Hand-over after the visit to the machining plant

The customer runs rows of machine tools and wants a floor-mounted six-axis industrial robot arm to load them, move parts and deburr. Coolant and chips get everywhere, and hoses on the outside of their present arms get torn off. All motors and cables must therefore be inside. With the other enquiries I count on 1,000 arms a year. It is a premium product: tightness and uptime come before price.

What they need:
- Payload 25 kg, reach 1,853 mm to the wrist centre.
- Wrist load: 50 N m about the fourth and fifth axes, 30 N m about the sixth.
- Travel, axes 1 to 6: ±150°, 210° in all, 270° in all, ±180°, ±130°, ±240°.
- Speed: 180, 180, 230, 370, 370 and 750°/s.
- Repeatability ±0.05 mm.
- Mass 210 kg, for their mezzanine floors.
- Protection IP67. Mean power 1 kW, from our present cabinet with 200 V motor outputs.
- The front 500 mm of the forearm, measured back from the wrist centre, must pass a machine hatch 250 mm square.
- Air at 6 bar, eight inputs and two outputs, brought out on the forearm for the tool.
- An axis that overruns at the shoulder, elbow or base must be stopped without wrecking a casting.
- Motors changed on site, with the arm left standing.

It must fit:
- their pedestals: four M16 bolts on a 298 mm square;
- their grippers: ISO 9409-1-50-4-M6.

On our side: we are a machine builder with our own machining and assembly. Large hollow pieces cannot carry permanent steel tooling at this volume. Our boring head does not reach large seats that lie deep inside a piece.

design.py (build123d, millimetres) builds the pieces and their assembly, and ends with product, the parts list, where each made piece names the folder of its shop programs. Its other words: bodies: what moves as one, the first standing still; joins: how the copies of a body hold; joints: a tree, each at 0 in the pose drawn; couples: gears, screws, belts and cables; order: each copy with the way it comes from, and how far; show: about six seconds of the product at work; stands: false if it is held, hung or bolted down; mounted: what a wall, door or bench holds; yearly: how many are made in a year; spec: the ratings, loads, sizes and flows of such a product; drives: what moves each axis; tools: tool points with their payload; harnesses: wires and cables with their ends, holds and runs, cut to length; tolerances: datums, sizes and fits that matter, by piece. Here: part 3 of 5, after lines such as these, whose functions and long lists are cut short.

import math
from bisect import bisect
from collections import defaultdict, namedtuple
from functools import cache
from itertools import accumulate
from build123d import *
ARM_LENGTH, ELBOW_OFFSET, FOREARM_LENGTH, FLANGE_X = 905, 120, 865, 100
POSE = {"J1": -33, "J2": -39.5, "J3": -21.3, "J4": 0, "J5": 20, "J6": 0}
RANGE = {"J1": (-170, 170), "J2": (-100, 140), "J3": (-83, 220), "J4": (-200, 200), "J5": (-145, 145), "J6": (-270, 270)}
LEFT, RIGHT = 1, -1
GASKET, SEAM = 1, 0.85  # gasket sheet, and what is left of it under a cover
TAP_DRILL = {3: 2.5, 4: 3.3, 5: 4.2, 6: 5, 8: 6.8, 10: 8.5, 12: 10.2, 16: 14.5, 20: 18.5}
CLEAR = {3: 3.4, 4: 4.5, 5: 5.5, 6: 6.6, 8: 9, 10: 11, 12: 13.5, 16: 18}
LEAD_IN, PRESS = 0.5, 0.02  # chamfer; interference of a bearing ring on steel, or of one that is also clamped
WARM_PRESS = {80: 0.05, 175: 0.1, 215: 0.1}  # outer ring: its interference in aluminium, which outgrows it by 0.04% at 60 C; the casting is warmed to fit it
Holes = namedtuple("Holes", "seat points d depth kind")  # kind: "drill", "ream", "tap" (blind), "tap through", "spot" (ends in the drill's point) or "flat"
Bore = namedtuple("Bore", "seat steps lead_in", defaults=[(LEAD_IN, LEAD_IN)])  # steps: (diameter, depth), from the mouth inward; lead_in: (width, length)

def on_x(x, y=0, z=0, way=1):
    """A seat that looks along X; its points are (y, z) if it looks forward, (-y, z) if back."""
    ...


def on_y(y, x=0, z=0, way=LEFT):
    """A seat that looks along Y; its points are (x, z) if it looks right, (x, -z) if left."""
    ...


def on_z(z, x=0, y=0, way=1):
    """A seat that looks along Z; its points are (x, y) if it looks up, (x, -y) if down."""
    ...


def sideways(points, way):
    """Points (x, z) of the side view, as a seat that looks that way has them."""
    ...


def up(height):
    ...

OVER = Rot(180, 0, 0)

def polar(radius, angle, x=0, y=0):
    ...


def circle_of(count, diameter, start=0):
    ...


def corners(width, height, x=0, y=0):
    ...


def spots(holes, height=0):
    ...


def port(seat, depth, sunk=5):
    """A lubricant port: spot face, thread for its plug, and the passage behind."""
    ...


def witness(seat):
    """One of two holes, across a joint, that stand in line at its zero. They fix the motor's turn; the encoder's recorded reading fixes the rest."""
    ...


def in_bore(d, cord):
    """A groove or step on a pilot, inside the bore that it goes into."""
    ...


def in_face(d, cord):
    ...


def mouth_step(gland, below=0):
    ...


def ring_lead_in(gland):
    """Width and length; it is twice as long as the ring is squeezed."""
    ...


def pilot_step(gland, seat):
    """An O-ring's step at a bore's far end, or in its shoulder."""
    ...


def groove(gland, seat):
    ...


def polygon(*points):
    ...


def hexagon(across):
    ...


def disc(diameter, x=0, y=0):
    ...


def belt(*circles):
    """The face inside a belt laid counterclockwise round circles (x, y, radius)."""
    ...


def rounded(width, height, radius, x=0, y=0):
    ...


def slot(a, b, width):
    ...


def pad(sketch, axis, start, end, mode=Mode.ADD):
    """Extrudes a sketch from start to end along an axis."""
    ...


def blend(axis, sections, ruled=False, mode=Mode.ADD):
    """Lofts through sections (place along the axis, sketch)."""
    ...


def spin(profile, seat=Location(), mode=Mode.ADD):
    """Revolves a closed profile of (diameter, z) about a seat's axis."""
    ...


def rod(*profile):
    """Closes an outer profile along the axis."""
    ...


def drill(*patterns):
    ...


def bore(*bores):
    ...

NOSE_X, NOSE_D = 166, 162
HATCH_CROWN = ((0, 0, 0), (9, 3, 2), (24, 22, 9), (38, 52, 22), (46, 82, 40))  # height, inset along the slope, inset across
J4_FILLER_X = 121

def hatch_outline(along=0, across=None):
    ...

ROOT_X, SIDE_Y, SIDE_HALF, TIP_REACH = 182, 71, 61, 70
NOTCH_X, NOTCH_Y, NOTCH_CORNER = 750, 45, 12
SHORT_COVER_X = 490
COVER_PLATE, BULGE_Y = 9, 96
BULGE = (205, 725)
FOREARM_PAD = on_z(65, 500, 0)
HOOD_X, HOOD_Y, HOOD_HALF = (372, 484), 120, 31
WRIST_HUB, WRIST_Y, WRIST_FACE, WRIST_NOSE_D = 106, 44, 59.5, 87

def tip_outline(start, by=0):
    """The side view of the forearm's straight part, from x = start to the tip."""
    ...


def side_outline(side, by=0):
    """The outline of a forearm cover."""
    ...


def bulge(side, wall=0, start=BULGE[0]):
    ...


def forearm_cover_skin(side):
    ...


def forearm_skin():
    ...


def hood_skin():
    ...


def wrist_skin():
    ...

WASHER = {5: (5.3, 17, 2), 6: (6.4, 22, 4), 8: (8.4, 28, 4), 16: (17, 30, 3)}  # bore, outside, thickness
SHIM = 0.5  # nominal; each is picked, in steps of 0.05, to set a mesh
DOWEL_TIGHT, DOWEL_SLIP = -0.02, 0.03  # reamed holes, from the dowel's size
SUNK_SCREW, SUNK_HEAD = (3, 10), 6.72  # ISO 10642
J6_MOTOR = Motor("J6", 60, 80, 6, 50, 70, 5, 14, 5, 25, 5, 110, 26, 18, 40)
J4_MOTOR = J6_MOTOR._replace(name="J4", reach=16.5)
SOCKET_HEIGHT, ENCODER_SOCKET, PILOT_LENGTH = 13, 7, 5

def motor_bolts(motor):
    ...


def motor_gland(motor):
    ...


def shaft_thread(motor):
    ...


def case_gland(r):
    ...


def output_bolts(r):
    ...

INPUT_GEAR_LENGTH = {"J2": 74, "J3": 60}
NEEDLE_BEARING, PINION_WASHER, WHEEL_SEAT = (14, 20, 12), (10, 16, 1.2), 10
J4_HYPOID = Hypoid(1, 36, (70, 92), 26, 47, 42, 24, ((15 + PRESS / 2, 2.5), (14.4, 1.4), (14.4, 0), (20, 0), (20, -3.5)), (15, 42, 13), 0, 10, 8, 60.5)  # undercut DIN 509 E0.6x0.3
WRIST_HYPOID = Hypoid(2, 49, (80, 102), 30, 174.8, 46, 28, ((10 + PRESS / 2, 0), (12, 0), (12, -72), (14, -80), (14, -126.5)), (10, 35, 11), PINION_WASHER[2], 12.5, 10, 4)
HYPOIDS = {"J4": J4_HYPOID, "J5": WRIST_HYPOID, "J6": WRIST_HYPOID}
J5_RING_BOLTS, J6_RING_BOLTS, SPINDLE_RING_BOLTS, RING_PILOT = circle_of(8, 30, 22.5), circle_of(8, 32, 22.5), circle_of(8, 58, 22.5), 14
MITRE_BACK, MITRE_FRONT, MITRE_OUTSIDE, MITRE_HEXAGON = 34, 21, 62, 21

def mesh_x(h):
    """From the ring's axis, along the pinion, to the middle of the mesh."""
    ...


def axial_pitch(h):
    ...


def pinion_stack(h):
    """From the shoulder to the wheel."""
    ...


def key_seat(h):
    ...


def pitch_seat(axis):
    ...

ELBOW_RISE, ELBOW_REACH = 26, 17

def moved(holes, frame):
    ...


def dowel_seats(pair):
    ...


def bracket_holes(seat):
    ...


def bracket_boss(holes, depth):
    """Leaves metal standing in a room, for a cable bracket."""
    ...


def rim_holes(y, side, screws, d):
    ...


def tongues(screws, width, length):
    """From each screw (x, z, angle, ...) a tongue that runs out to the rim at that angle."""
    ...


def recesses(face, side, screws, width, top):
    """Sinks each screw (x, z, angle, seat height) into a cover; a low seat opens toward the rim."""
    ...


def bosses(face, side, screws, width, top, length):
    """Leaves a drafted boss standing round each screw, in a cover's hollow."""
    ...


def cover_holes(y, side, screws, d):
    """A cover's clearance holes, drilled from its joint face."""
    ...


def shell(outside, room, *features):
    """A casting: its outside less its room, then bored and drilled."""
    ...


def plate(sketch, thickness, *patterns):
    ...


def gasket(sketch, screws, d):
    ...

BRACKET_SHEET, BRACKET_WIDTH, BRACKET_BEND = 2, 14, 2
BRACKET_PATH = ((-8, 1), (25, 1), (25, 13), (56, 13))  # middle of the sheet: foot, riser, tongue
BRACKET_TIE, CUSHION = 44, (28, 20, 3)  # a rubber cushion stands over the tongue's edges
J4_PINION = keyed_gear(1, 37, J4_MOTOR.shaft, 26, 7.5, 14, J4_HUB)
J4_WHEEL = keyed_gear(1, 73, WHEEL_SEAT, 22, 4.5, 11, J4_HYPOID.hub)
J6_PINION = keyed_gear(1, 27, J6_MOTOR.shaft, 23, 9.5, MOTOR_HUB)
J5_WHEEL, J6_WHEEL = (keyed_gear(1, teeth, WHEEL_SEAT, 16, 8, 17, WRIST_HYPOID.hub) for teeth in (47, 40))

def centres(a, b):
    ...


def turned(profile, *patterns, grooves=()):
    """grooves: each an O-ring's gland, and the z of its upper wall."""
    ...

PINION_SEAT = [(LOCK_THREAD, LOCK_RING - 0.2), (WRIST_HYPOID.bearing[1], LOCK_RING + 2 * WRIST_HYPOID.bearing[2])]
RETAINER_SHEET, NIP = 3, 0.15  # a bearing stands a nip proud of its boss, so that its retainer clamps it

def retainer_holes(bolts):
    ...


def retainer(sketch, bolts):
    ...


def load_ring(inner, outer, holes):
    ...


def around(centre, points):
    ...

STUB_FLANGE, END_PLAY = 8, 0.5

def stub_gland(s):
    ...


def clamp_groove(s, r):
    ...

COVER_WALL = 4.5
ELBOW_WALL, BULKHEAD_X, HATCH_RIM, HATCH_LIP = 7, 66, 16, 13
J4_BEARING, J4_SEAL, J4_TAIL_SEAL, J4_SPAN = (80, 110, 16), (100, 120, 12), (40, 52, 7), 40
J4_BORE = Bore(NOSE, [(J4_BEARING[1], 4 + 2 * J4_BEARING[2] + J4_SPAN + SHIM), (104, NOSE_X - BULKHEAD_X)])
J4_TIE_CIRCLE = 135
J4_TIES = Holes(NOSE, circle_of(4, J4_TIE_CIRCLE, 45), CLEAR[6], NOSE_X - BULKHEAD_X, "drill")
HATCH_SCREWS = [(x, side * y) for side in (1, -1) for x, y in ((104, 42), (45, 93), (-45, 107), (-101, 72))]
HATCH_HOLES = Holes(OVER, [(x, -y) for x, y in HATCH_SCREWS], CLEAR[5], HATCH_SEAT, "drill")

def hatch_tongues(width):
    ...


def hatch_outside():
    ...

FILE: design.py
@cache
def hatch_room():
    with BuildPart() as room:
        blend("Z", [(h - lower, hatch_outline(along + by, across + by)) for (h, along, across), lower, by in zip(HATCH_CROWN, (0, 1, 3, 4, 4), (7, 6, 4, 2, 1))])
        for a, b in zip(hatch_tongues(18), hatch_tongues(23)):
            blend("Z", [(0, a), (50, b)], ruled=True, mode=Mode.SUBTRACT)
    return room.part


def make_elbow_rear_cover():
    return shell(hatch_outside(), hatch_room(), HATCH_HOLES)


def make_elbow_rear_gasket():
    return gasket(hatch_outline() - hatch_outline(HATCH_RIM), HATCH_SCREWS, 5)


CAP_LOBES, CAP_R, CAP_VALLEY, CAP_HEIGHT, CAP_WALL = 6, 36, 29, 24, 2.5


def lobes(by):
    return Face(Wire([Edge.make_spline([polar((CAP_R if k % 2 else CAP_VALLEY) - by, 180 * k / CAP_LOBES) for k in range(2 * CAP_LOBES)], periodic=True)]))


@cache
def cap_outside():
    with BuildPart() as cap:
        blend("Z", [(0, lobes(0)), (CAP_HEIGHT - 2, lobes(0.7)), (CAP_HEIGHT, lobes(2.5))], ruled=True)
        spin(rod((CLEAR[5], 0), (CLEAR[5] + 0.1, 3), (10, 3), (11.5, CAP_HEIGHT)), mode=Mode.SUBTRACT)
    return cap.part


@cache
def cap_room():
    with BuildPart() as room:
        blend("Z", [(0, lobes(CAP_WALL)), (CAP_HEIGHT - CAP_WALL, lobes(CAP_WALL + 0.8))], ruled=True)
        spin(rod((14.5, 0), (16.5, CAP_HEIGHT)), mode=Mode.SUBTRACT)
    return room.part


def make_lobed_cap():
    return shell(cap_outside(), cap_room())


SEAL_RING = 14
SEAL_RING_PROFILE = [(103, SHIM - 4), (109, SHIM - 4), (109.88, -3), (109.88, 0), (NOSE_D, 0), (NOSE_D, SEAL_RING - 1), (NOSE_D - 2, SEAL_RING), (J4_SEAL[1] + 1, SEAL_RING),
                     (J4_SEAL[1], SEAL_RING - 1), (J4_SEAL[1], 1.5), (103, 1.5)]
SEAL_RING_HOLES = (Holes(up(SEAL_RING), circle_of(8, J4_TIE_CIRCLE), CLEAR[6], SEAL_RING, "drill"), Holes(up(SEAL_RING), circle_of(8, J4_TIE_CIRCLE), 11, 6.5, "flat"))
J4_SPACER_PROFILE = [(102, 0), (109, 0), (109.9, 0.5), (109.9, J4_SPAN - 0.5), (109, J4_SPAN), (102, J4_SPAN)]  # faced to the length that preloads the pair

J4_SPACER_X = NOSE_X - J4_BORE.steps[0][1] + SHIM + J4_BEARING[2]
J4_SPACER_PORT = Holes(on_x(-J4_BEARING[1] / 2, 0, J4_FILLER_X - J4_SPACER_X, -1), [(0, 0)], TAP_DRILL[10], 6, "drill")  # under the grease plug
ROOT_PILOT = 64
J4_JOURNAL, J4_PILOT = J4_BEARING[0] + PRESS, ROOT_PILOT - 0.05
# the spindle's face for the forearm lies on z = 0
SPINDLE_PROFILE = [(59, 5), (ROOT_PILOT - 1, 5), (J4_PILOT, 4.5), (J4_PILOT, 0), (99, 0), (J4_SEAL[0], -0.5), (J4_SEAL[0], -17), (97, -19), (88, -19), (88, -20), (J4_JOURNAL, -20), (J4_JOURNAL, -91),
                   (79, -92), (J4_TAIL_SEAL[0], -92), (J4_TAIL_SEAL[0], -181), (38.5, -183), (35, -183), (32, -181), (32, -75), (56, -68), (56, 3.5)]
SPINDLE_THREADS = (Holes(Location(), circle_of(8, 80, 22.5), 8, 13, "tap"), Holes(on_z(-92, way=-1), SPINDLE_RING_BOLTS, 6, 12, "tap"))
SPINDLE_DOWEL = Holes(Location(), [(0, 40)], 4 + DOWEL_TIGHT, 5.5, "ream")  # clocks the forearm


def make_j4_seal_ring():
    return turned(SEAL_RING_PROFILE, *SEAL_RING_HOLES)


def make_j4_spacer():
    return turned(J4_SPACER_PROFILE, J4_SPACER_PORT)


def make_j4_spindle():
    return turned(SPINDLE_PROFILE, *SPINDLE_THREADS, SPINDLE_DOWEL)


# The J4 motor is changed through the rear cover, with the carrier in place: it is drawn 24 mm to the right with its pinion, and lifted out backward.
J4_WHEEL_AT = (22, ELBOW_OFFSET - J4_HYPOID.offset)
J4_MOTOR_ANGLE = 184
J4_MOTOR_AT = polar(centres(J4_PINION, J4_WHEEL), J4_MOTOR_ANGLE, *J4_WHEEL_AT)
J4_PLATE, J4_CUP_BACK, J4_BOSS_BACK, J4_CUP_PILOT, J4_CUP_REACH, J4_PLATE_END = (65, 77), 2, -2.2, 103.88, 6, -71
J4_LID = ((*J4_WHEEL_AT, 42), (*J4_MOTOR_AT, 29.5))  # the plate stands 1 mm or more over it, all round
J4_BEARING_DEPTH = J4_PLATE[1] - J4_HYPOID.shoulder
J4_RETAINER, J4_RECESS = (36, 62), J4_BEARING_DEPTH - pinion_stack(J4_HYPOID) + NIP
J4_PINION_BORE = Bore(on_y(J4_PLATE[1], *J4_WHEEL_AT), [(J4_RETAINER[1] + 1, J4_RECESS), (J4_HYPOID.bearing[1], J4_BEARING_DEPTH), (34, J4_BEARING_DEPTH + 1.5), (22, 48)])
# Where the bearing's shoulder would run out to a foil in the cup, it is cut away: width, depth, first angle and sweep
J4_WINDOW = 10, 5, 230, 80
J4_WINDOW_R, J4_SHOULDER = (J4_HYPOID.bearing[1] - J4_WINDOW[0]) / 2 - 0.3, J4_PINION_BORE.seat * up(-J4_BEARING_DEPTH)
J4_RETAINER_BOLTS = Holes(J4_PINION_BORE.seat * up(-J4_RECESS), circle_of(6, 50, 30), SUNK_SCREW[0], 9, "tap")
J4_MOTOR_BORE = Bore(on_y(J4_PLATE[1], *J4_MOTOR_AT), [(J4_MOTOR.pilot, J4_PLATE[1] - J4_PLATE[0])])
J4_MOTOR_BOLTS = Holes(on_y(J4_PLATE[0], *J4_MOTOR_AT, RIGHT), motor_bolts(J4_MOTOR), 5, 7.5, "tap")
J4_MOTOR_STEP = pilot_step(motor_gland(J4_MOTOR), J4_MOTOR_BOLTS.seat)
J4_TAIL_BORE = Bore(on_x(J4_CUP_BACK + 10, 0, ELBOW_OFFSET), [(J4_TAIL_SEAL[1], 7.5), (43, 10)])
J4_CUP_THREADS = Holes(on_x(BULKHEAD_X, 0, ELBOW_OFFSET), J4_TIES.points, 6, 14, "tap")
J4_LID_SCREWS = [(*polar(r + 4.5, a, x, z), a, 4) for (x, z, r), angles in zip(J4_LID, ((-41, 41, 120, 233), (110, 210))) for a in angles]
J4_LID_BOLTS = rim_holes(J4_PLATE[1], LEFT, J4_LID_SCREWS, 4)._replace(depth=8.5)
ELBOW_BRACKET = bracket_holes(on_x(J4_PLATE_END, sum(J4_PLATE) / 2, J4_MOTOR_AT[1] + 14, -1) * Rot(0, 0, -90))
J4_CARRIER_CUTS = (J4_PINION_BORE, J4_MOTOR_BORE, J4_TAIL_BORE, J4_MOTOR_STEP, J4_MOTOR_BOLTS, J4_RETAINER_BOLTS, J4_CUP_THREADS, J4_LID_BOLTS, ELBOW_BRACKET)


def j4_cup_outline():
    return (disc(110) + [slot((x / 2, y / 2), (x, y), 13) for x, y in J4_TIES.points]).face()


@cache
def j4_carrier_outside():
    with BuildPart() as carrier:
        pad(Pos(0, ELBOW_OFFSET) * j4_cup_outline(), "X", J4_CUP_BACK, BULKHEAD_X)
        spin(rod((J4_CUP_PILOT, 0), (J4_CUP_PILOT, J4_CUP_REACH - LEAD_IN), (J4_CUP_PILOT - 2 * LEAD_IN, J4_CUP_REACH)), J4_CUP_THREADS.seat)
        x, z, lid = J4_LID[0]
        front, low = x + lid + 1, z - lid - 1
        plan = belt((J4_PLATE_END + 5, 62, 5), (-6, low + 6, 6), (front - 8, low + 8, 8), (front - 8, 125, 8), (x, 135, 6), (-2, 134.5, 6), (J4_PLATE_END + 5, 117, 5))
        pad(plan, "Y", *J4_PLATE)
        pad(plan & polygon(*corners(100, 400, J4_BOSS_BACK + 50)), "Y", J4_PLATE[0] - 1, J4_PLATE[0])
        pad(polygon((30, 82), (43, 69), (J4_PLATE[0] - 6, 64), (J4_PLATE[0] + 1, 64), (J4_PLATE[0] + 1, 124), (30, 124)), "X", J4_BOSS_BACK, 54)
    return carrier.part


def j4_cup_room():
    with BuildPart() as room:
        pad(disc(J4_HYPOID.ring[1] + 3, 0, ELBOW_OFFSET), "X", J4_CUP_BACK + 10, BULKHEAD_X + J4_CUP_REACH + 3)
    return room.part


def make_j4_pinion_carrier():
    width, depth, start, sweep = J4_WINDOW
    with BuildPart() as carrier:
        add(shell(j4_carrier_outside(), j4_cup_room(), *J4_CARRIER_CUTS))
        with BuildSketch(J4_SHOULDER):
            with BuildLine(mode=Mode.PRIVATE):
                arc = CenterArc((0, 0), J4_WINDOW_R, start, sweep)
            SlotArc(arc, width)
        extrude(amount=-depth, mode=Mode.SUBTRACT)
    return carrier.part


def make_j4_retainer():
    return retainer(disc(J4_RETAINER[1]) - disc(J4_RETAINER[0]), J4_RETAINER_BOLTS)


J4_LID_FACE, J4_LID_WALL = J4_PLATE[1] + SEAM, 3
J4_LID_HOLES = Holes(on_y(J4_LID_FACE, way=RIGHT), sideways(J4_LID_SCREWS, RIGHT), CLEAR[4], 4, "drill")


def j4_lid_body(wall):
    for x, z, r in J4_LID:
        d, top, edge = 2 * (r - wall), 10 - wall, 2 - wall / 2
        spin(rod((d, 0), (d - 1, top - edge), (d - 1 - 2 * edge, top), (23.5 - 1.5 * wall, top), (19 - 2 * wall, top + 6)), on_y(J4_LID_FACE, x, z))


def j4_lid_ears(width):
    return tongues(J4_LID_SCREWS, width, -6)


@cache
def j4_lid_outside():
    with BuildPart() as lid:
        j4_lid_body(0)
        for a, b in zip(j4_lid_ears(10.5), j4_lid_ears(10)):
            blend("Y", [(J4_LID_FACE, a), (J4_LID_FACE + J4_LID_HOLES.depth, b)], ruled=True)
    return lid.part


@cache
def j4_lid_room():
    with BuildPart() as room:
        j4_lid_body(J4_LID_WALL)
    return room.part


def make_j4_gear_lid():
    return shell(j4_lid_outside(), j4_lid_room(), J4_LID_HOLES)


def make_j4_lid_gasket():
    wheel, pinion = (disc(2 * r, x, z) for x, z, r in J4_LID)
    return gasket(wheel + [pinion, *j4_lid_ears(10.5)] - [disc(2 * (r - J4_LID_WALL - 1), x, z) for x, z, r in J4_LID], J4_LID_SCREWS, 4)


# ------------------------------------------------------------------ forearm
FOREARM_RIM, FOREARM_LIP, ROOT_WALL, CHEEK_WALL = 14, 12, 16, 6
RIM_Z = SIDE_HALF - FOREARM_RIM / 2
FOREARM_SCREWS = {RIGHT: [(x, s * RIM_Z, s * 90, 4) for s in (1, -1) for x in (508, 645, 727, 805, 839)] + [(*polar(RIM_Z, a, FOREARM_LENGTH + TIP_REACH - SIDE_HALF), a, 4) for a in (32, -32)]}
FOREARM_SCREWS[LEFT] = FOREARM_SCREWS[RIGHT] + [(x, s * z, s * a, 4) for s in (1, -1) for x, z, a in ((488, RIM_Z, 90), (355, RIM_Z, 90), (290, 59.5, 85), (206, 45, 130))]
FOREARM_BOLTS = {side: rim_holes(SIDE_Y, side, screws, 5)._replace(depth=8.5) for side, screws in FOREARM_SCREWS.items()}
ROOT_BORE = Bore(on_x(ROOT_X, way=-1), [(ROOT_PILOT, ROOT_WALL)])
ROOT_HOLES = Holes(ROOT_BORE.seat, SPINDLE_THREADS[0].points, CLEAR[8], ROOT_WALL, "drill")
ROOT_DOWEL = Holes(ROOT_BORE.seat, SPINDLE_DOWEL.points, 4.1, 6, "flat")
ROOT_GLAND = in_face(92, 1.5)
J5_BEARING, J5_SEAL, J5_SUPPORT, J5_SUPPORT_SEAL = (40, 62, 12), (45, 55, 4), (65, 80, 7), (65, 80, 5)
J5_BEARING_Y, SLEEVE_Y, RING_ROOM = 62.5, 56, WRIST_HYPOID.ring[1] + 2
J5_BORE = Bore(on_y(NIP - J5_BEARING_Y, FOREARM_LENGTH, way=RIGHT), [(J5_BEARING[1] - PRESS, J5_BEARING[2] - NIP), (J5_SEAL[1], J5_BEARING_Y - NIP - NOTCH_Y)])
SLEEVE_BORE = Bore(on_y(SLEEVE_Y, FOREARM_LENGTH), [(J5_SUPPORT[0], SLEEVE_Y - NOTCH_Y)])
RING_BORES = {side: Bore(on_y(side * SIDE_Y, FOREARM_LENGTH, way=side), [(RING_ROOM, SIDE_Y - abs(floor.seat.position.Y))]) for side, floor in ((LEFT, SLEEVE_BORE), (RIGHT, J5_BORE))}
SLANT = 9  # each drive cartridge is swung about J5, so that its gear case lies in the middle of the cover's bulge
PINION_ANGLE = 135 + SLANT
RETAINER_BOLTS = Holes(J5_BORE.seat, circle_of(8, 70, PINION_ANGLE)[1:], SUNK_SCREW[0], 9, "tap")
SLEEVE_BOLTS = Holes(SLEEVE_BORE.seat, circle_of(8, 76, PINION_ANGLE)[1:], 4, 7, "tap")
# The J6 cartridge lies on the left; the J5 cartridge is the same, turned over about X.
SLANTED = Pos(FOREARM_LENGTH, 0, 0) * Rot(0, SLANT, 0) * Pos(-FOREARM_LENGTH, 0, 0)
CARTRIDGE = {LEFT: SLANTED, RIGHT: OVER * SLANTED}
WHEEL_AT = (61, -WRIST_HYPOID.offset)  # y, z
MOTOR_AT = polar(centres(J6_PINION, J6_WHEEL), 210, *WHEEL_AT)
CARRIER_FOOT, CARRIER_SEAT, CARRIER_END, NECK_X = 9, on_y(58.5, 758, WHEEL_AT[1]), 816, 747
CARRIER_BOLTS = Holes(CARRIER_SEAT, corners(76, 38), 5, 8.5, "tap")
CARRIER_PADS = [((x - 11, y), (x, y)) for x, y in CARRIER_BOLTS.points]
PAD_RIBS, PAD_RIB, PAD_RIB_DROP = (CARRIER_BOLTS.points[:2], CARRIER_BOLTS.points[2:]), 11, 4  # they feed the pads from the dam while the casting freezes
CARRIER_DOWELS = Holes(CARRIER_SEAT, [rear for rear, _ in reversed(CARRIER_PADS[2:])], 4 + DOWEL_SLIP, 5.5, "ream")  # the first is the nearer to the mesh
# A dam across each side parts the gears' oil bath from the motors' bay. The carrier's neck lies in a channel through it, between two rubber saddles that the cover presses shut.
DAM_X, DAM = 744, 12
Channel = namedtuple("Channel", "start end width floor")  # start, end: along the pinion, from J5
BARREL_CHANNEL = Channel(NECK_X - 40 - FOREARM_LENGTH, CARRIER_END - 2 - FOREARM_LENGTH, 26, 48)
PINION_CHANNEL = {side: Channel(BARREL_CHANNEL.end, end, 19.5, 51) for side, end in ((LEFT, -26), (RIGHT, -31.5))}
OIL_PORTS = [port(on_z(SIDE_HALF - 3, x, side * 59), 15) for side in (LEFT, RIGHT) for x in (757, 776)]  # a filler and a vent for each bath, which drain it with J4 turned over
FOREARM_BRACKET = bracket_holes(on_y(-48, 320, 0))
FOREARM_PAD_THREADS = Holes(FOREARM_PAD, corners(52, 48), 5, 6, "tap")
FOREARM_MARKS = witness(on_z(83, ROOT_X + 12)), witness(on_z(SIDE_HALF + 1, FOREARM_LENGTH, -NOTCH_Y - 6))
FOREARM_CUTS = (ROOT_BORE, *RING_BORES.values(), J5_BORE, SLEEVE_BORE, ROOT_HOLES, ROOT_DOWEL, SLEEVE_BOLTS, RETAINER_BOLTS, *FOREARM_BOLTS.values(), FOREARM_BRACKET, FOREARM_PAD_THREADS,
                *(moved(CARRIER_BOLTS, at) for at in CARTRIDGE.values()), *sum(OIL_PORTS, ()), *FOREARM_MARKS)


def channel_ends(c):
    """The middle line of a pinion's channel, as a seat on J5's axis has it."""
    return [polar(x, SLANT, *polar(WRIST_HYPOID.offset, 90 + SLANT)) for x in (c.start, c.end)]


def channel(c):
    return slot(*channel_ends(c), c.width)


def dam_outline(width=DAM):
    return polygon(*corners(width, 200, DAM_X))


def forearm_window(side):
    """The right one's rear rim is 6 mm narrower, to pass the long J5 motor."""
    return (side_outline(side, FOREARM_RIM) if side == LEFT else tip_outline(SHORT_COVER_X - 6, FOREARM_RIM)) - dam_outline()


@cache
def forearm_outside():
    """Behind the short right cover, the casting carries that cover's shape on."""
    with BuildPart() as flank:
        add(mirror(forearm_cover_skin(LEFT), Plane.XZ, mode=Mode.PRIVATE))
        pad(side_outline(LEFT, 0.6), "Y", -SIDE_Y - SEAM, 1 - SIDE_Y)
        split(bisect_by=Plane.YZ.offset(SHORT_COVER_X - 3), keep=Keep.BOTTOM)
    with BuildPart() as forearm:
        add([forearm_skin(), flank.part])
    return forearm.part


@cache
def forearm_room():
    inner, start = SIDE_HALF - 5, ROOT_X + ROOT_WALL - 4
    with BuildPart() as room:
        width = 2 * (SIDE_Y - FOREARM_LIP)
        blend("X", [(x, rounded(width, 2 * half, r)) for x, half, r in ((start, 66, 32), (250, 69, 14), (345, inner, 6), (DAM_X - 22, inner, 6), (DAM_X - DAM / 2, inner - 4, 6))], ruled=True)
        blend("X", [(DAM_X - DAM / 2, rounded(74, 96, 8)), (DAM_X - 0.5, rounded(70, 90, 6))], ruled=True)
        pad(disc(98), "X", start, ROOT_X + ROOT_WALL, Mode.SUBTRACT)
        pad(rounded(70, 66, 10), FOREARM_PAD, -12, 0, Mode.SUBTRACT)
        blend("Y", [(-width / 2 + 1, rounded(250, 92, 12, 352)), (-SIDE_Y - 4, rounded(248, 84, 12, 353)), (5.5 - BULGE_Y, rounded(230, 58, 10, 360))], ruled=True)
        bracket_boss(FOREARM_BRACKET, 50)
        for side, at in CARTRIDGE.items():
            pad(forearm_window(side), "Y", side * (NOTCH_Y + CHEEK_WALL), side * SIDE_Y)
            pad(polygon(*corners(50, 150, -31)), at * CARRIER_SEAT, -20, -11.5, Mode.SUBTRACT)
            pad(Sketch([slot(*ends, 14) for ends in CARRIER_PADS]), at * CARRIER_SEAT, -12, 0, Mode.SUBTRACT)
            pad(Sketch([slot(*ends, PAD_RIB) for ends in PAD_RIBS]), at * CARRIER_SEAT, -12, -PAD_RIB_DROP, Mode.SUBTRACT)
            pad(slot((0, 0), (TIP_REACH - SIDE_HALF, 0), RING_ROOM + 2), RING_BORES[side].seat, NOTCH_Y - SIDE_Y, -RING_BORES[side].steps[0][1], Mode.SUBTRACT)
    return room.part


def make_forearm():
    with BuildPart() as forearm:
        add(shell(forearm_outside(), forearm_room(), *FOREARM_CUTS))
        for side, ring in RING_BORES.items():
            for c in (BARREL_CHANNEL, PINION_CHANNEL[side]):
                pad(channel(c), ring.seat, c.floor - SIDE_Y, 0, Mode.SUBTRACT)
            dowel_seats(moved(CARRIER_DOWELS, CARTRIDGE[side]))
        groove(ROOT_GLAND, ROOT_BORE.seat)
    return forearm.part


def make_j4_load_ring():
    return load_ring(ROOT_PILOT, 97, SPINDLE_THREADS[0])


def make_j5_retainer():
    return retainer(disc(82) - disc(56) - channel(PINION_CHANNEL[RIGHT]), RETAINER_BOLTS)


POCKET_X, POCKET, POCKET_FLOOR = 436, (76, 32, 10), 5
USER_THREADS = Holes(on_y(SIDE_Y + SEAM + POCKET_FLOOR, POCKET_X), [(-18, 0), (18, 0)], 16, POCKET_FLOOR, "tap through")
LEVEL_PLUG = Holes(on_y(SIDE_Y + SEAM + COVER_PLATE + 1.5, *polar(41, 36, FOREARM_LENGTH)), [(0, 0)], 6, 5, "tap through")  # for the left oil bath
HOOD_SCREWS = [(x, s * 24, s * 90, 5) for s in (1, -1) for x in (404, 446)]
HOOD_BOLTS = rim_holes(BULGE_Y, LEFT, HOOD_SCREWS, 4)
HOOD_HOLES = Holes(on_y(BULGE_Y, way=RIGHT), sideways(HOOD_SCREWS, RIGHT), CLEAR[4], 5, "drill")
EXIT_WIDTH, EXIT_HEIGHT, EXIT_LENGTH = 52, 19, 10


@cache
def forearm_cover_outside(side):
    with BuildPart() as cover:
        add(forearm_cover_skin(side))
        recesses(side * (SIDE_Y + SEAM), side, FOREARM_SCREWS[side], 9.4, 16)
        if side == LEFT:
            spin(rod((15, -2), (12, 0)), LEVEL_PLUG.seat)
            length, width, corner = POCKET
            blend(USER_THREADS.seat, [(0, rounded(*POCKET)), (20, rounded(length + 2, width + 2, corner + 1))], ruled=True, mode=Mode.SUBTRACT)
    return cover.part


@cache
def forearm_cover_room(side):
    face = side * (SIDE_Y + SEAM)
    with BuildPart() as room:
        blend("Y", [(face, side_outline(side, FOREARM_RIM + 0.5)), (face + side * (COVER_PLATE - COVER_WALL), side_outline(side, FOREARM_RIM + 1.5))], ruled=True)
        blend("Y", [(face, disc(RING_ROOM + 1, FOREARM_LENGTH)), (face + side * 5.5, disc(RING_ROOM, FOREARM_LENGTH))], ruled=True)
        blend("Y", [(face, dam_outline()), (face + side * COVER_PLATE, dam_outline(DAM + 1))], ruled=True, mode=Mode.SUBTRACT)
        bulge(side, COVER_WALL - 0.4, BULGE[0] + COVER_WALL if side == LEFT else SHORT_COVER_X + 16)
        if side == LEFT:
            blend("Y", [(face, rounded(84, 40, 14, POCKET_X)), (BULGE_Y, rounded(87, 43, 15, POCKET_X))], ruled=True, mode=Mode.SUBTRACT)
            bosses(face + 10, side, HOOD_SCREWS, 14, 15, 16)
    return room.part


def forearm_cover(side, *more):
    return shell(forearm_cover_outside(side), forearm_cover_room(side), *cover_holes(SIDE_Y, side, FOREARM_SCREWS[side], 5), *more)


def make_left_forearm_cover():
    return forearm_cover(LEFT, USER_THREADS, HOOD_BOLTS, LEVEL_PLUG)


def make_right_forearm_cover():
    return forearm_cover(RIGHT)


def make_left_forearm_gasket():
    return gasket(side_outline(LEFT) - forearm_window(LEFT) - disc(RING_ROOM, FOREARM_LENGTH), FOREARM_SCREWS[LEFT], 5)


def make_right_forearm_gasket():
    return gasket(side_outline(RIGHT) - forearm_window(RIGHT) - disc(RING_ROOM, FOREARM_LENGTH), FOREARM_SCREWS[RIGHT], 5)


@cache
def hood_outside():
    with BuildPart() as hood:
        add(hood_skin())
        fillet(hood.edges().group_by(Axis.Y)[-1], 2.5)
        recesses(BULGE_Y, LEFT, HOOD_SCREWS, 8, 25)
    return hood.part


def exit_outline():
    return polygon((0, -EXIT_WIDTH / 2), (EXIT_HEIGHT, 1.5 - EXIT_WIDTH / 2), (EXIT_HEIGHT, EXIT_WIDTH / 2 - 1.5), (0, EXIT_WIDTH / 2))


@cache
def hood_room():
    with BuildPart() as room:
        x0, x1 = HOOD_X
        blend("Y", [(BULGE_Y + h, polygon((x, -half), (x1 + 3 - h / 10, -half), (x1 + 3 - h / 10, half), (x, half)))
                    for h, x, half in ((0, x0 + 7, EXIT_WIDTH / 2), (EXIT_HEIGHT, x0 + 29, EXIT_WIDTH / 2 - 1.5))], ruled=True)
        bosses(BULGE_Y, LEFT, HOOD_SCREWS, 14, 25, 10)
    return room.part


def make_connector_hood():
    return shell(hood_outside(), hood_room(), HOOD_HOLES)


def make_cable_exit_pad():
    """Its two slots are open toward the cover, so that the hood goes on over the tool's hose and cable."""
    slots = [slot((-5, z), (USER_THREADS.seat.position.Y + ELBOW_RISE - BULGE_Y, z), 4) for z in (0, -13)]
    return plate(exit_outline() - slots, EXIT_LENGTH)


# ------------------------------------------------------------------ J5 and J6 drive cartridges
# The spur gears and the pinion's bearings run in the cheek's oil, which reaches them through a cross hole and along the shaft way.
# A gasket, an O-ring round the motor's pilot and the motor's own shaft seal close their case; all its threads are blind.
CASE_X, CASE_FLOOR, CARRIER_X, CARRIER_FLANGE = 634, 12, 660, 10
CASE_ROOMS = ((51, *WHEEL_AT), (33, *MOTOR_AT))
CASE_BOLTS = Holes(on_x(CARRIER_X - SEAM), [polar(30, a, *WHEEL_AT) for a in (-50, 50, 130, 253)] + [polar(22, a, *MOTOR_AT) for a in (145, 235)], 4, 8, "tap")
CASE_DOWELS = Holes(CASE_BOLTS.seat, [(26, -21), (36, -70)], 4 + DOWEL_SLIP, 5.5, "ream")
CASE_EARS = [(*p, 4.5) for p in CASE_BOLTS.points[:3]]
CASE_CORNERS = [(*p, 5) for p in around(MOTOR_AT, motor_bolts(J6_MOTOR)[1:3])]
CASE_OUTLINE = (CASE_EARS[0], (*WHEEL_AT, 29), CASE_EARS[1], (*WHEEL_AT, 29), CASE_EARS[2], *CASE_CORNERS, (WHEEL_AT[0], *CASE_CORNERS[1][1:]))
CASE_MOTOR_BORE = Bore(on_x(CASE_X, *MOTOR_AT, -1), [mouth_step(motor_gland(J6_MOTOR)), (J6_MOTOR.pilot, PILOT_LENGTH + 0.3), (31, CASE_FLOOR)])
CASE_MOTOR_BOLTS = Holes(CASE_MOTOR_BORE.seat, motor_bolts(J6_MOTOR), 5, 7.5, "tap")
CARRIER_REAR_BORE = Bore(on_x(CARRIER_X, *WHEEL_AT, -1), [*PINION_SEAT, (28, 31)])
CARRIER_FRONT_BORE = Bore(on_x(CARRIER_END, *WHEEL_AT), [(NEEDLE_BEARING[1] - 1.5 * PRESS, NEEDLE_BEARING[2])])
BARREL, SADDLE_GAP, SADDLE_SQUEEZE, SADDLE_SHEET, SADDLE_GROOVE, DAM_FLAT = 24.6, 2, 0.5, 5, 8, 20
# from behind, from the front, and through the neck, where it lies off centre to leave the oil a crescent
CARRIER_WAYS = (Holes(CARRIER_REAR_BORE.seat, [(0, 0)], 17, NECK_X - DAM - CARRIER_X, "flat"), Holes(CARRIER_FRONT_BORE.seat, [(0, 0)], 17, CARRIER_END - NECK_X - DAM, "flat"),
                Holes(CARRIER_FRONT_BORE.seat, [(-0.5, 0)], 14, CARRIER_END - NECK_X + DAM, "drill"))
CARRIER_OIL_HOLE = Holes(on_z(WHEEL_AT[1] + BARREL / 2, NECK_X + 18, WHEEL_AT[0]), [(0, 0)], 10, BARREL, "drill")
CARRIER_REAR_HOLES = [Holes(on_x(CARRIER_X, way=-1), [(-y, z) for y, z in points], *size) for points, size in (
    (CASE_BOLTS.points, (CLEAR[4], CARRIER_FLANGE, "drill")), (CASE_DOWELS.points, (4 + DOWEL_TIGHT, 5.5, "ream")), ([MOTOR_AT], (20, 7.5, "flat")))]
CARRIER_FOOT_HOLES = [Holes(CARRIER_SEAT * OVER, [(x, -y) for x, y in holes.points], *size) for holes, size in (
    (CARRIER_BOLTS, (CLEAR[5], CARRIER_FOOT, "drill")), (CARRIER_DOWELS, (4 + DOWEL_TIGHT, 5, "ream")))]
FOOT_SPOT = spots(CARRIER_BOLTS)[0] * Pos(-8, 0)
NECK_FACES = on_y(BARREL_CHANNEL.floor + SADDLE_GAP, NECK_X, WHEEL_AT[1], RIGHT), on_y(SIDE_Y - SADDLE_GAP, NECK_X, WHEEL_AT[1])
SADDLE_SEAT = on_x(NECK_X, (SIDE_Y + BARREL_CHANNEL.floor) / 2, WHEEL_AT[1])


def case_window():
    return disc(*CASE_ROOMS[0]) + disc(*CASE_ROOMS[1])


@cache
def gear_case_outside():
    with BuildPart() as case:
        pad(belt(*CASE_OUTLINE), "X", CASE_X, CARRIER_X - SEAM)
    return case.part


@cache
def gear_case_room():
    with BuildPart() as room:
        pad(case_window(), "X", CASE_X + CASE_FLOOR, CARRIER_X - SEAM)
    return room.part


@cache
def make_wrist_gear_case():
    with BuildPart() as case:
        add(shell(gear_case_outside(), gear_case_room(), CASE_MOTOR_BORE, CASE_MOTOR_BOLTS, CASE_BOLTS))
        dowel_seats(CASE_DOWELS)
    return case.part


@cache
def make_gear_case_gasket():
    return gasket(belt(*CASE_OUTLINE) - case_window(), CASE_BOLTS.points + CASE_DOWELS.points, 4)


def dam_opening(less):
    """The channel's height and width in the dam, less that much on each side."""
    return SIDE_Y - BARREL_CHANNEL.floor - 2 * less, BARREL_CHANNEL.width - 2 * less


@cache
def make_dam_saddle():
    """Drawn as it is cut; it is squeezed by a fifth. Its ends are glued to those of its fellow, and the two corners under the gasket get a bead of sealant."""
    ring = polygon(*corners(*dam_opening(-SADDLE_SQUEEZE / 2))) - rounded(*dam_opening(SADDLE_GAP + SADDLE_SQUEEZE / 2), 2)
    return plate(ring & polygon(*corners(40, 40, SADDLE_SQUEEZE / 2 - 20)), SADDLE_SHEET)


@cache
def wrist_carrier_outside():
    with BuildPart() as carrier:
        pad(belt(*CASE_OUTLINE), "X", CARRIER_X, CARRIER_X + CARRIER_FLANGE)
        spin(rod((42, 0), (42, 32), (24, 41)), on_x(CARRIER_X, *WHEEL_AT))
        pad(rounded(BARREL, BARREL, 5, *WHEEL_AT), "X", CARRIER_X, CARRIER_END)
        for (rear, y), (front, _) in CARRIER_PADS[:2]:
            pad(rounded(front - rear + 13, 2 * y + 13, 6, (rear + front) / 2), CARRIER_SEAT, 1.5, CARRIER_FOOT)
        pad(Sketch([slot(*ends, 12) for ends in CARRIER_PADS]), CARRIER_SEAT, 0, 2)
        pad(disc(50) - rounded(*dam_opening(SADDLE_GAP), 2), SADDLE_SEAT, -SADDLE_GROOVE / 2, SADDLE_GROOVE / 2, Mode.SUBTRACT)
        pad(polygon(*corners(DAM_FLAT, 200, NECK_X)), "Y", SIDE_Y - 0.5, SIDE_Y + 5, Mode.SUBTRACT)  # clear of the cover's gasket
    return carrier.part


@cache
def make_wrist_pinion_carrier():
    with BuildPart() as carrier:
        add(wrist_carrier_outside())
        bore(CARRIER_REAR_BORE, CARRIER_FRONT_BORE)
        drill(*CARRIER_WAYS, CARRIER_OIL_HOLE, *CARRIER_REAR_HOLES, *CARRIER_FOOT_HOLES)
    return carrier.part


# ------------------------------------------------------------------ wrist: round pieces have the wrist centre as their origin
# Each mitre gear is built on the bench with its shaft and two angular bearings, and goes in as a cartridge. Their room shares the left cheek's oil, through the cross shaft's bearings.
MITRE_BEARING, CROSS_BEARING, J6_BEARING, J6_SEAL = (25, 47, 12), (25, 42, 9), (40, 62, 12), (60, 70, 7)
RING_Y, NOSE_START, NOSE_END, J6_BEARING_X = 64.5, WRIST_FACE + SHIM, 90, 66
TRUNNION_FOOT, WRIST_FLOOR, WRIST_THROAT = 39, 26, 63
WRIST_SIDE_BORE = Bore(on_y(WRIST_Y), [(J5_SUPPORT[1] - WARM_PRESS[J5_SUPPORT[1]], 12), (76, WRIST_Y + WRIST_FLOOR)])
WRIST_PILOT = Bore(on_y(-WRIST_Y, way=RIGHT), [(J5_SEAL[0], WRIST_Y - TRUNNION_FOOT)])
THROAT_BORE = Bore(on_x(WRIST_FACE), [(WRIST_THROAT, WRIST_FACE - 20)])
TRUNNION_BOLTS = Holes(on_y(-TRUNNION_FOOT, way=RIGHT), J5_RING_BOLTS, 6, TRUNNION_FOOT - WRIST_FLOOR, "tap through")
NOSE_BOLTS = Holes(THROAT_BORE.seat, circle_of(12, 78, 15), 4, 11, "tap")
WRIST_MARK = witness(on_z(WRIST_HUB / 2, 0, 6 - WRIST_Y))


def make_wrist_body():
    with BuildPart() as body:
        add(wrist_skin())
        bore(WRIST_SIDE_BORE, WRIST_PILOT, THROAT_BORE)
        drill(TRUNNION_BOLTS, NOSE_BOLTS, WRIST_MARK)
    return body.part


TRUNNION_SHOULDER, J5_JOURNAL, J5_TRACK = J5_BEARING_Y - J5_BEARING[2] - SHIM, J5_BEARING[0] + PRESS, J5_SEAL[0] - 0.02
TRUNNION_GLAND = in_bore(J5_SEAL[0], 1.5)
TRUNNION_STEP = TRUNNION_FOOT + TRUNNION_GLAND.width
TRUNNION_LEAD_IN = ring_lead_in(TRUNNION_GLAND)
TRUNNION_PROFILE = rod((TRUNNION_GLAND.inner - 2 * TRUNNION_LEAD_IN[0], TRUNNION_FOOT), (TRUNNION_GLAND.inner, TRUNNION_FOOT + TRUNNION_LEAD_IN[1]),
                       (TRUNNION_GLAND.inner, TRUNNION_STEP), (J5_TRACK - 0.6, TRUNNION_STEP), (J5_TRACK, TRUNNION_STEP + 0.6), (J5_TRACK, TRUNNION_SHOULDER),
                       (J5_JOURNAL, TRUNNION_SHOULDER), (J5_JOURNAL, RING_Y - 0.5), (39, RING_Y), (RING_PILOT - 0.02, RING_Y), (RING_PILOT - 0.02, RING_Y + 2.5), (13, RING_Y + 3))
TRUNNION_HOLES = Holes(up(RING_Y), J5_RING_BOLTS, 6.4, RING_Y - TRUNNION_FOOT, "drill")
MITRE_SEAT, MITRE_JOURNAL = (MITRE_BACK + SHIM, MITRE_BACK + SHIM + MITRE_BEARING[2]), MITRE_BEARING[0] + PRESS / 2
MITRE_HOUSING = [(41, MITRE_SEAT[1]), (MITRE_BEARING[1] - PRESS, MITRE_SEAT[1]), (MITRE_BEARING[1] - PRESS, MITRE_SEAT[0] + 0.5), (MITRE_BEARING[1] + 1, MITRE_SEAT[0])]

SLEEVE_WEB, SLEEVE_END, SLEEVE_JOURNAL = (MITRE_SEAT[1], 49), SLEEVE_Y + 4, J5_SUPPORT[0] - 0.02  # the web lies between the cross shaft's bearings
SLEEVE_PROFILE = [(60, 32), (64, 32), (SLEEVE_JOURNAL, 33), (SLEEVE_JOURNAL, SLEEVE_Y), (85, SLEEVE_Y), (85, SLEEVE_END), (43, SLEEVE_END), (CROSS_BEARING[1] - PRESS, SLEEVE_END - 0.5),
                  (CROSS_BEARING[1] - PRESS, SLEEVE_WEB[1]), (38, SLEEVE_WEB[1]), (38, SLEEVE_WEB[0]), *MITRE_HOUSING[1:], (56, MITRE_SEAT[0])]
SLEEVE_GROOVE = in_bore(J5_SUPPORT[0], 1.5), PINION_CHANNEL[LEFT].floor - 2.5
SLEEVE_HOLES = Holes(up(SLEEVE_END), SLEEVE_BOLTS.points, CLEAR[4], SLEEVE_END - SLEEVE_Y, "drill")
SHAFT_END, CROSS_SHOULDER, FLANGE_SHOULDER = MITRE_FRONT + 0.3, SLEEVE_WEB[1] + CROSS_BEARING[2] + SHIM, 54
J6_SPACER_PROFILE = [(25.1, MITRE_SEAT[1]), (30, MITRE_SEAT[1]), (30, FLANGE_SHOULDER), (25.7, FLANGE_SHOULDER), (25.1, FLANGE_SHOULDER - 0.3)]  # faced to the length that preloads the pair
MITRE_SHAFT = ((22, SHAFT_END), (MITRE_JOURNAL, SHAFT_END + 1.5))
CROSS_SHAFT_PROFILE = rod(*MITRE_SHAFT, (MITRE_JOURNAL, CROSS_SHOULDER), (41, CROSS_SHOULDER), (41, RING_Y), *TRUNNION_PROFILE[-4:-1])
CROSS_SHAFT_BOLTS = Holes(up(RING_Y), J6_RING_BOLTS, 5, RING_Y - CROSS_SHOULDER, "tap through")
END_THREAD = Holes(on_z(SHAFT_END, way=-1), [(0, 0)], 8, 18, "tap")
SHAFT_HEXAGON, HEXAGON_LENGTH = MITRE_HEXAGON + 0.03, MITRE_BACK + SHIM - SHAFT_END  # the gear is pressed on
NOSE_SPIGOT = WRIST_THROAT - 0.03
NOSE_PROFILE = [(NOSE_SPIGOT - 1, MITRE_SEAT[0]), (NOSE_SPIGOT, MITRE_SEAT[0] + 1), (NOSE_SPIGOT, NOSE_START), (WRIST_NOSE_D, NOSE_START), (WRIST_NOSE_D, NOSE_END - 0.5), (WRIST_NOSE_D - 1, NOSE_END),
                (70.6, NOSE_END), (70, NOSE_END - 0.6), (70, 82.5), (63, 82.5), (J6_BEARING[1] - PRESS, 82), (J6_BEARING[1] - PRESS, J6_BEARING_X), (56, J6_BEARING_X), (56, 63), (41, 56), *MITRE_HOUSING]
NOSE_GROOVE = in_bore(WRIST_THROAT, 1.5), 55
NOSE_HOLES = Holes(up(NOSE_END), NOSE_BOLTS.points, CLEAR[4], NOSE_END - NOSE_START, "drill")
# ISO 9409-1-50-4-M6: rim 63 h8, recess 31.5 H7, pin hole 6 H7 on the 50 circle
FLANGE_RIM, FLANGE_JOURNAL = 63, J6_BEARING[0] + PRESS
FLANGE_PROFILE = rod(*MITRE_SHAFT, (MITRE_JOURNAL, FLANGE_SHOULDER), (34, FLANGE_SHOULDER), (34, 65), (39, 65), (FLANGE_JOURNAL, J6_BEARING_X), (FLANGE_JOURNAL, 78), (47, 78), (47, 79), (58, 79),
                     (J6_SEAL[0], 81), (J6_SEAL[0], 93), (FLANGE_RIM, 93), (FLANGE_RIM, FLANGE_X - 0.5), (62, FLANGE_X), (32.5, FLANGE_X), (31.5, FLANGE_X - 0.5), (31.5, FLANGE_X - 6))
TOOL_HOLES = (Holes(up(FLANGE_X), circle_of(4, 50, 45), 6, 10, "tap"), Holes(up(FLANGE_X), [(0, 25)], 6, 8, "ream"))
NOSE_MARK = witness(on_y(WRIST_NOSE_D / 2, 0, NOSE_END - 4))  # at J6's zero, the flange's pin hole stands in line with it


def make_j5_trunnion():
    return turned(TRUNNION_PROFILE, TRUNNION_HOLES)


def make_j6_sleeve():
    with BuildPart() as sleeve:
        add(turned(SLEEVE_PROFILE, SLEEVE_HOLES, grooves=[SLEEVE_GROOVE]))
        pad(channel(PINION_CHANNEL[RIGHT]), "Z", SLEEVE_Y, SLEEVE_END, Mode.SUBTRACT)
    return sleeve.part


def mitre_shaft(profile, *patterns):
    with BuildPart() as shaft:
        spin(profile)
        pad(disc(30) - hexagon(SHAFT_HEXAGON), END_THREAD.seat, -HEXAGON_LENGTH, 0, Mode.SUBTRACT)
        drill(END_THREAD, *patterns)
    return shaft.part


def make_j6_cross_shaft():
    return mitre_shaft(CROSS_SHAFT_PROFILE, CROSS_SHAFT_BOLTS)


def make_j6_spacer():
    return turned(J6_SPACER_PROFILE)


def make_wrist_nose():
    return turned(NOSE_PROFILE, NOSE_HOLES, NOSE_MARK, grooves=[NOSE_GROOVE])


def make_nose_shim():
    """It sets the mitre gears' play, and is changed without taking either off its shaft."""
    return plate(disc(WRIST_NOSE_D) - disc(WRIST_THROAT + 0.4), SHIM, NOSE_HOLES._replace(seat=up(SHIM), depth=SHIM))


def make_tool_flange():
    return mitre_shaft(FLANGE_PROFILE, *TOOL_HOLES)


# ------------------------------------------------------------------ where each copy goes, in the order of assembly
PLACES, BODIES, JOINS = defaultdict(list), defaultdict(list, base=[]), []
JOINTS, COUPLES, DRIVES, MOTOR_SEATS, TIES, GLANDS = [], [], [], {}, {}, {}
HYPOID_RATIO = {axis: h.teeth / h.starts for axis, h in HYPOIDS.items()}
RING_TERMINAL = 0.8
SPEED = {"J1": 205, "J2": 205, "J3": 260, "J4": 415, "J5": 415, "J6": 880}
# Rated, peak: motor x ratio x efficiency, as far as the amplifier allows; at J2 the reducer's rating is the limit.
# J4 is 1.27 N m x 71.0 x 0.69, J5 1.91 x 57.6 x 0.73, J6 1.27 x 36.3 x 0.73. J5 also bears J6's torque, through the cross shaft: 71 N m together with the worst load allowed.
TORQUE = {"J1": (650, 1950), "J2": (1225, 3000), "J3": (410, 1020), "J4": (62, 150), "J5": (80, 150), "J6": (33, 80)}


def point(seat, x=0, y=0, z=0):
    return [round(v, 4) for v in (seat * Pos(x, y, z)).position]


def heading(seat, x=0, y=0, z=1):
    return [round(v, 7) for v in (seat * Pos(x, y, z)).position - seat.position]


def copy(piece, body, place):
    PLACES[piece].append(place)
    BODIES[body].append(name := f"{piece}-{len(PLACES[piece])}")
    return name


def fit(steps, names, seat, travel=60):
    """Puts copies in along a seat's axis."""
    steps.append({"put": names if isinstance(names, list) else [names], "from": heading(seat), "travel": travel})
    return names


def put(steps, piece, body, place, travel=60, seat=None):
    return fit(steps, copy(piece, body, place), seat or place, travel)


def then(steps, seat, travel):
    """Leads the last step's way out on, round a corner."""
    step = steps[-1]
    if "path" not in step:
        way, length = step.pop("from"), step.pop("travel")
        step["path"] = [[length * v for v in way]]
    step["path"].append(heading(seat, z=travel))


def group(steps, name, own):
    steps.append({"group": name, "steps": own})
    return "@" + name


def bolt(steps, body, frame, holes, grip, length):
    return fit(steps, [copy(f"Screw M{holes.d}x{length}", body, frame * spot) for spot in spots(holes, grip)], frame * holes.seat, length + 2)


def bearing(steps, name, place, housing, fixed, moving, travel=60):
    """Its outer ring is pressed into the housing; with none named, it is a push fit and clamped."""
    outer, inner = fit(steps, [copy(name + " outer ring", fixed, place), copy(name + " inner ring", moving, place)], place, travel)
    if housing:
        JOINS.append([outer, housing, "press"])
    return inner


def o_ring(steps, gland, body, place, travel=20, seat=None):
    GLANDS[name := f"O-ring {gland.inner:.0f}x{gland.cord}"] = gland
    return put(steps, name, body, place, travel, seat)


def ringed(steps, piece, body, place, gland, z, travel=60):
    """A turned piece goes in with an O-ring stretched over its pilot."""
    own = []
    name = put(own, piece, body, place)
    o_ring(own, gland, body, place * up(z), travel, place * OVER)
    fit(steps, group(steps, piece.lower(), own), place, travel)
    return name


def seal(steps, name, body, place, housing, seat, travel=60):
    JOINS.append([put(steps, name, body, place, travel, seat), housing, "press"])


def hinge(name, on, moves, seat):
    JOINTS.append({"name": name, "type": "hinge", "on": on, "moves": moves, "at": point(seat), "axis": heading(seat)})
    if name in RANGE:
        JOINTS[-1]["range"] = [round(end - POSE[name], 1) for end in RANGE[name]]


def couple(follows, drive, ratio, between, **more):
    COUPLES.append({"follows": follows, "drive": drive, "ratio": ratio, "between": between, **more})


def motor(steps, axis, m, body, seat, turn=0, travel=80):
    """Puts a servo motor with its brake and encoder; turn clocks its shaft."""
    size, shaft = m.name + " motor ", axis + " rotor"
    stator, rotor = copy(size + "stator", body, seat), copy(size + "rotor", shaft, seat * Rot(0, 0, turn))
    brake, encoder = copy(size + "brake", body, seat), copy(size + "encoder", body, seat)
    fit(steps, [stator, rotor, brake, encoder], seat * OVER, travel)
    hinge(shaft, body, shaft, seat)
    DRIVES.append({"joint": axis, "by": [stator, rotor], "rated": TORQUE[axis][0], "peak": TORQUE[axis][1], "speed": SPEED[axis], "brake": True, **({"with": "J5"} if axis == "J6" else {})})
    MOTOR_SEATS[axis] = (m, seat, stator, encoder)


def motor_screws(steps, m, body, seat, length):
    bolt(steps, body, seat, Holes(OVER, motor_bolts(m), m.screw, 0, "tap"), m.flange, length)


def keyed(steps, piece, body, place, length, screw, seat=None):
    """A gear on its shaft, held by an end washer and screw; seat lies where the gear stops."""
    seat = seat or place
    gear = put(steps, piece, body, place, 26, seat)
    put(steps, f"End washer M{screw}", body, seat * up(length), 10)
    bolt(steps, body, seat, Holes(up(length), [(0, 0)], screw, 0, "tap"), WASHER[screw][2], {5: 12, 6: 16, 8: 20}[screw])
    return gear


def bracket(steps, name, body, frame, holes, bundle, length=10):
    own, seat, tongue = [], frame * holes.seat, BRACKET_PATH[-1][1] + BRACKET_SHEET / 2
    piece = put(own, "Cable bracket", body, seat)
    JOINS.append([put(own, "Bracket cushion", body, seat * Pos(BRACKET_TIE, 0, tongue), 10), piece, "glue"])
    fit(steps, group(steps, name + " bracket", own), seat, 26 if name == "drum" else 20)
    if name == "drum":  # it comes in through the support bearing
        then(steps, seat * on_x(0, way=-1), 50)
        then(steps, seat, 170)
    bolt(steps, body, frame, holes, BRACKET_SHEET, length)
    TIES[name] = {"tie": piece, "at": point(seat, BRACKET_TIE, 0, tongue + BRACKET_SHEET + bundle / 2), "along": heading(seat, 1, 0, 0)}


def bearing_angle(seat, target):
    """The direction of a point about a seat's axis."""
    x, y, _ = (seat.inverse() * target).position
    return math.degrees(math.atan2(y, x))


def mesh(pinion_seat, wheel_seat, wheel):
    """How far to turn a pinion and its wheel, so that a tooth meets a gap."""
    return bearing_angle(pinion_seat, wheel_seat), bearing_angle(wheel_seat, pinion_seat) + 180 / wheel.teeth


def hypoid_mesh(axis, ring_place, seat, motor_seat, pinion, wheel):
    """How far to turn a motor and its hypoid pinion, so that both stages mesh with the ring gear as it stands."""
    h, ring = HYPOIDS[axis], ring_place * pitch_seat(axis)
    middle = seat * up(mesh_x(h) - h.shoulder)
    toward = bearing_angle(seat, Pos(middle.position - Plane(ring).z_dir))
    teeth = (mesh_x(h) - h.tip) / axial_pitch(h) + 0.5 + bearing_angle(ring, middle) * h.teeth / 360
    turn, (motor_turn, wheel_turn) = toward - 360 * teeth / h.starts, mesh(motor_seat, seat, wheel)
    return (motor_turn - (turn - wheel_turn) * wheel.teeth / pinion.teeth * Plane(seat).z_dir.dot(Plane(motor_seat).z_dir)) % 360, turn % 360


def reducer(steps, r, seat, output, case_body, output_body, *more):
    carrier = copy(r.name + " reducer carrier", output_body, output)
    fit(steps, [copy(r.name + " reducer case", case_body, seat), carrier, copy(r.name + " reducer discs", output_body, output), *more], seat, 110)
    return carrier


def drum_unit(steps, r, frame, seat, output, cuts, housing, body, parent, length):
    """Reducer from the right; support bearing and seal from the left."""
    o_ring(steps, case_gland(r), body, frame * cuts.case_bolts.seat, 60)
    carrier = reducer(steps, r, frame * seat, output, body, parent)
    bolt(steps, body, frame, cuts.case_bolts, r.flange_back - r.flange_front, length)
    mouth = frame * cuts.bearing_bore.seat
    bearing(steps, r.name + " support bearing", mouth * up(-cuts.bearing_bore.steps[0][1]), housing, body, parent)
    seal(steps, r.name + " lip seal", body, mouth * up(-0.5) * OVER, housing, mouth)
    return carrier


def clamp_plate(steps, s, r, seat, body):
    ringed(steps, r.name + " clamp plate", body, seat, *clamp_groove(s, r))
    bolt(steps, body, seat, output_bolts(r), s.plate, 35)
    put(steps, "Grease plug", body, seat * up(s.plate), 20)


def drum_motor(steps, r, m, ratio, seat, body, carrier, lengths, travel):
    """The motor goes in through the left cheek, with the reducer's input gear on its shaft."""
    own, shaft = [], r.name + " rotor"
    motor(own, r.name, m, body, seat)
    o_ring(own, motor_gland(m), body, seat * OVER, 60, seat)
    gear = put(own, r.name + " reducer input gear", shaft, seat)
    bolt(own, shaft, seat, shaft_thread(m), INPUT_GEAR_LENGTH[r.name] - m.reach, lengths[1])
    fit(steps, group(steps, r.name + " motor", own), seat * OVER, travel)
    motor_screws(steps, m, body, seat, lengths[0])
    couple(shaft, r.name, ratio, [gear, carrier], unit=True)


def stub_shaft(steps, axis, s, frame, cuts, body):
    """It slides in the support bearing, so that this side floats."""
    ringed(steps, axis + " stub shaft", body, frame * cuts.stub_bore.seat, stub_gland(s), 0, 110)
    bolt(steps, body, frame, cuts.stub_bolts, STUB_FLANGE, 20)


def retain(steps, piece, body, face, bolts):
    put(steps, piece, body, face)
    fit(steps, [copy("Retainer screw", body, face * spot) for spot in spots(retainer_holes(bolts))], face, 15)


def pinion_bearings(steps, name, axis, body, seat, pinion):
    """Two angular bearings; seat is the pinion's shoulder."""
    h = HYPOIDS[axis]
    for k in (0, 1):
        JOINS.append([pinion, bearing(steps, name, seat * up(h.washer + k * h.bearing[2]), None, body, axis + " pinion", 45), "press"])


def pinion_wheel(steps, axis, body, place):
    h, shaft = HYPOIDS[axis], axis + " pinion"
    put(steps, f"Pinion key {h.key}", shaft, place * key_seat(h), 4)
    then(steps, place, 40)
    hinge(shaft, body, shaft, place)
    return keyed(steps, axis + " wheel", shaft, place * up(pinion_stack(h)), h.hub, 5)


def spur_motor(steps, m, body, seat, turn, hub):
    """A wrist motor goes in last, with its O-ring and its pinion on."""
    own = []
    motor(own, m.name, m, body, seat, turn)
    o_ring(own, motor_gland(m), body, seat * OVER, 40, seat)
    pinion = keyed(own, m.name + " motor pinion", m.name + " rotor", seat * Rot(0, 0, turn) * up(m.collar), hub, m.end_screw)
    fit(steps, group(steps, m.name + " motor", own), seat * OVER, 150)
    motor_screws(steps, m, body, seat, 12)
    return pinion


def cover(steps, name, side, body, frame, y, screws, d, lengths):
    name, way = ("Left " if side == LEFT else "Right ") + name, frame * on_y(0, way=side)
    put(steps, name + " gasket", body, frame * on_y(side * (y + SEAM / 2) + GASKET / 2, way=RIGHT), 40, way)
    if name == "Left forearm":
        own = []
        put(own, name + " cover", body, frame)
        for piece, spot in zip(("User socket", "Air elbow"), spots(USER_THREADS)):
            put(own, piece, body, frame * spot, 40)
        fit(steps, group(steps, "user panel", own), way)
    else:
        put(steps, name + " cover", body, frame, 60, way)
    for height in sorted({s[3] for s in screws}):
        bolt(steps, body, frame, rim_holes(y, side, [s for s in screws if s[3] == height], d), SEAM + height, lengths[height])
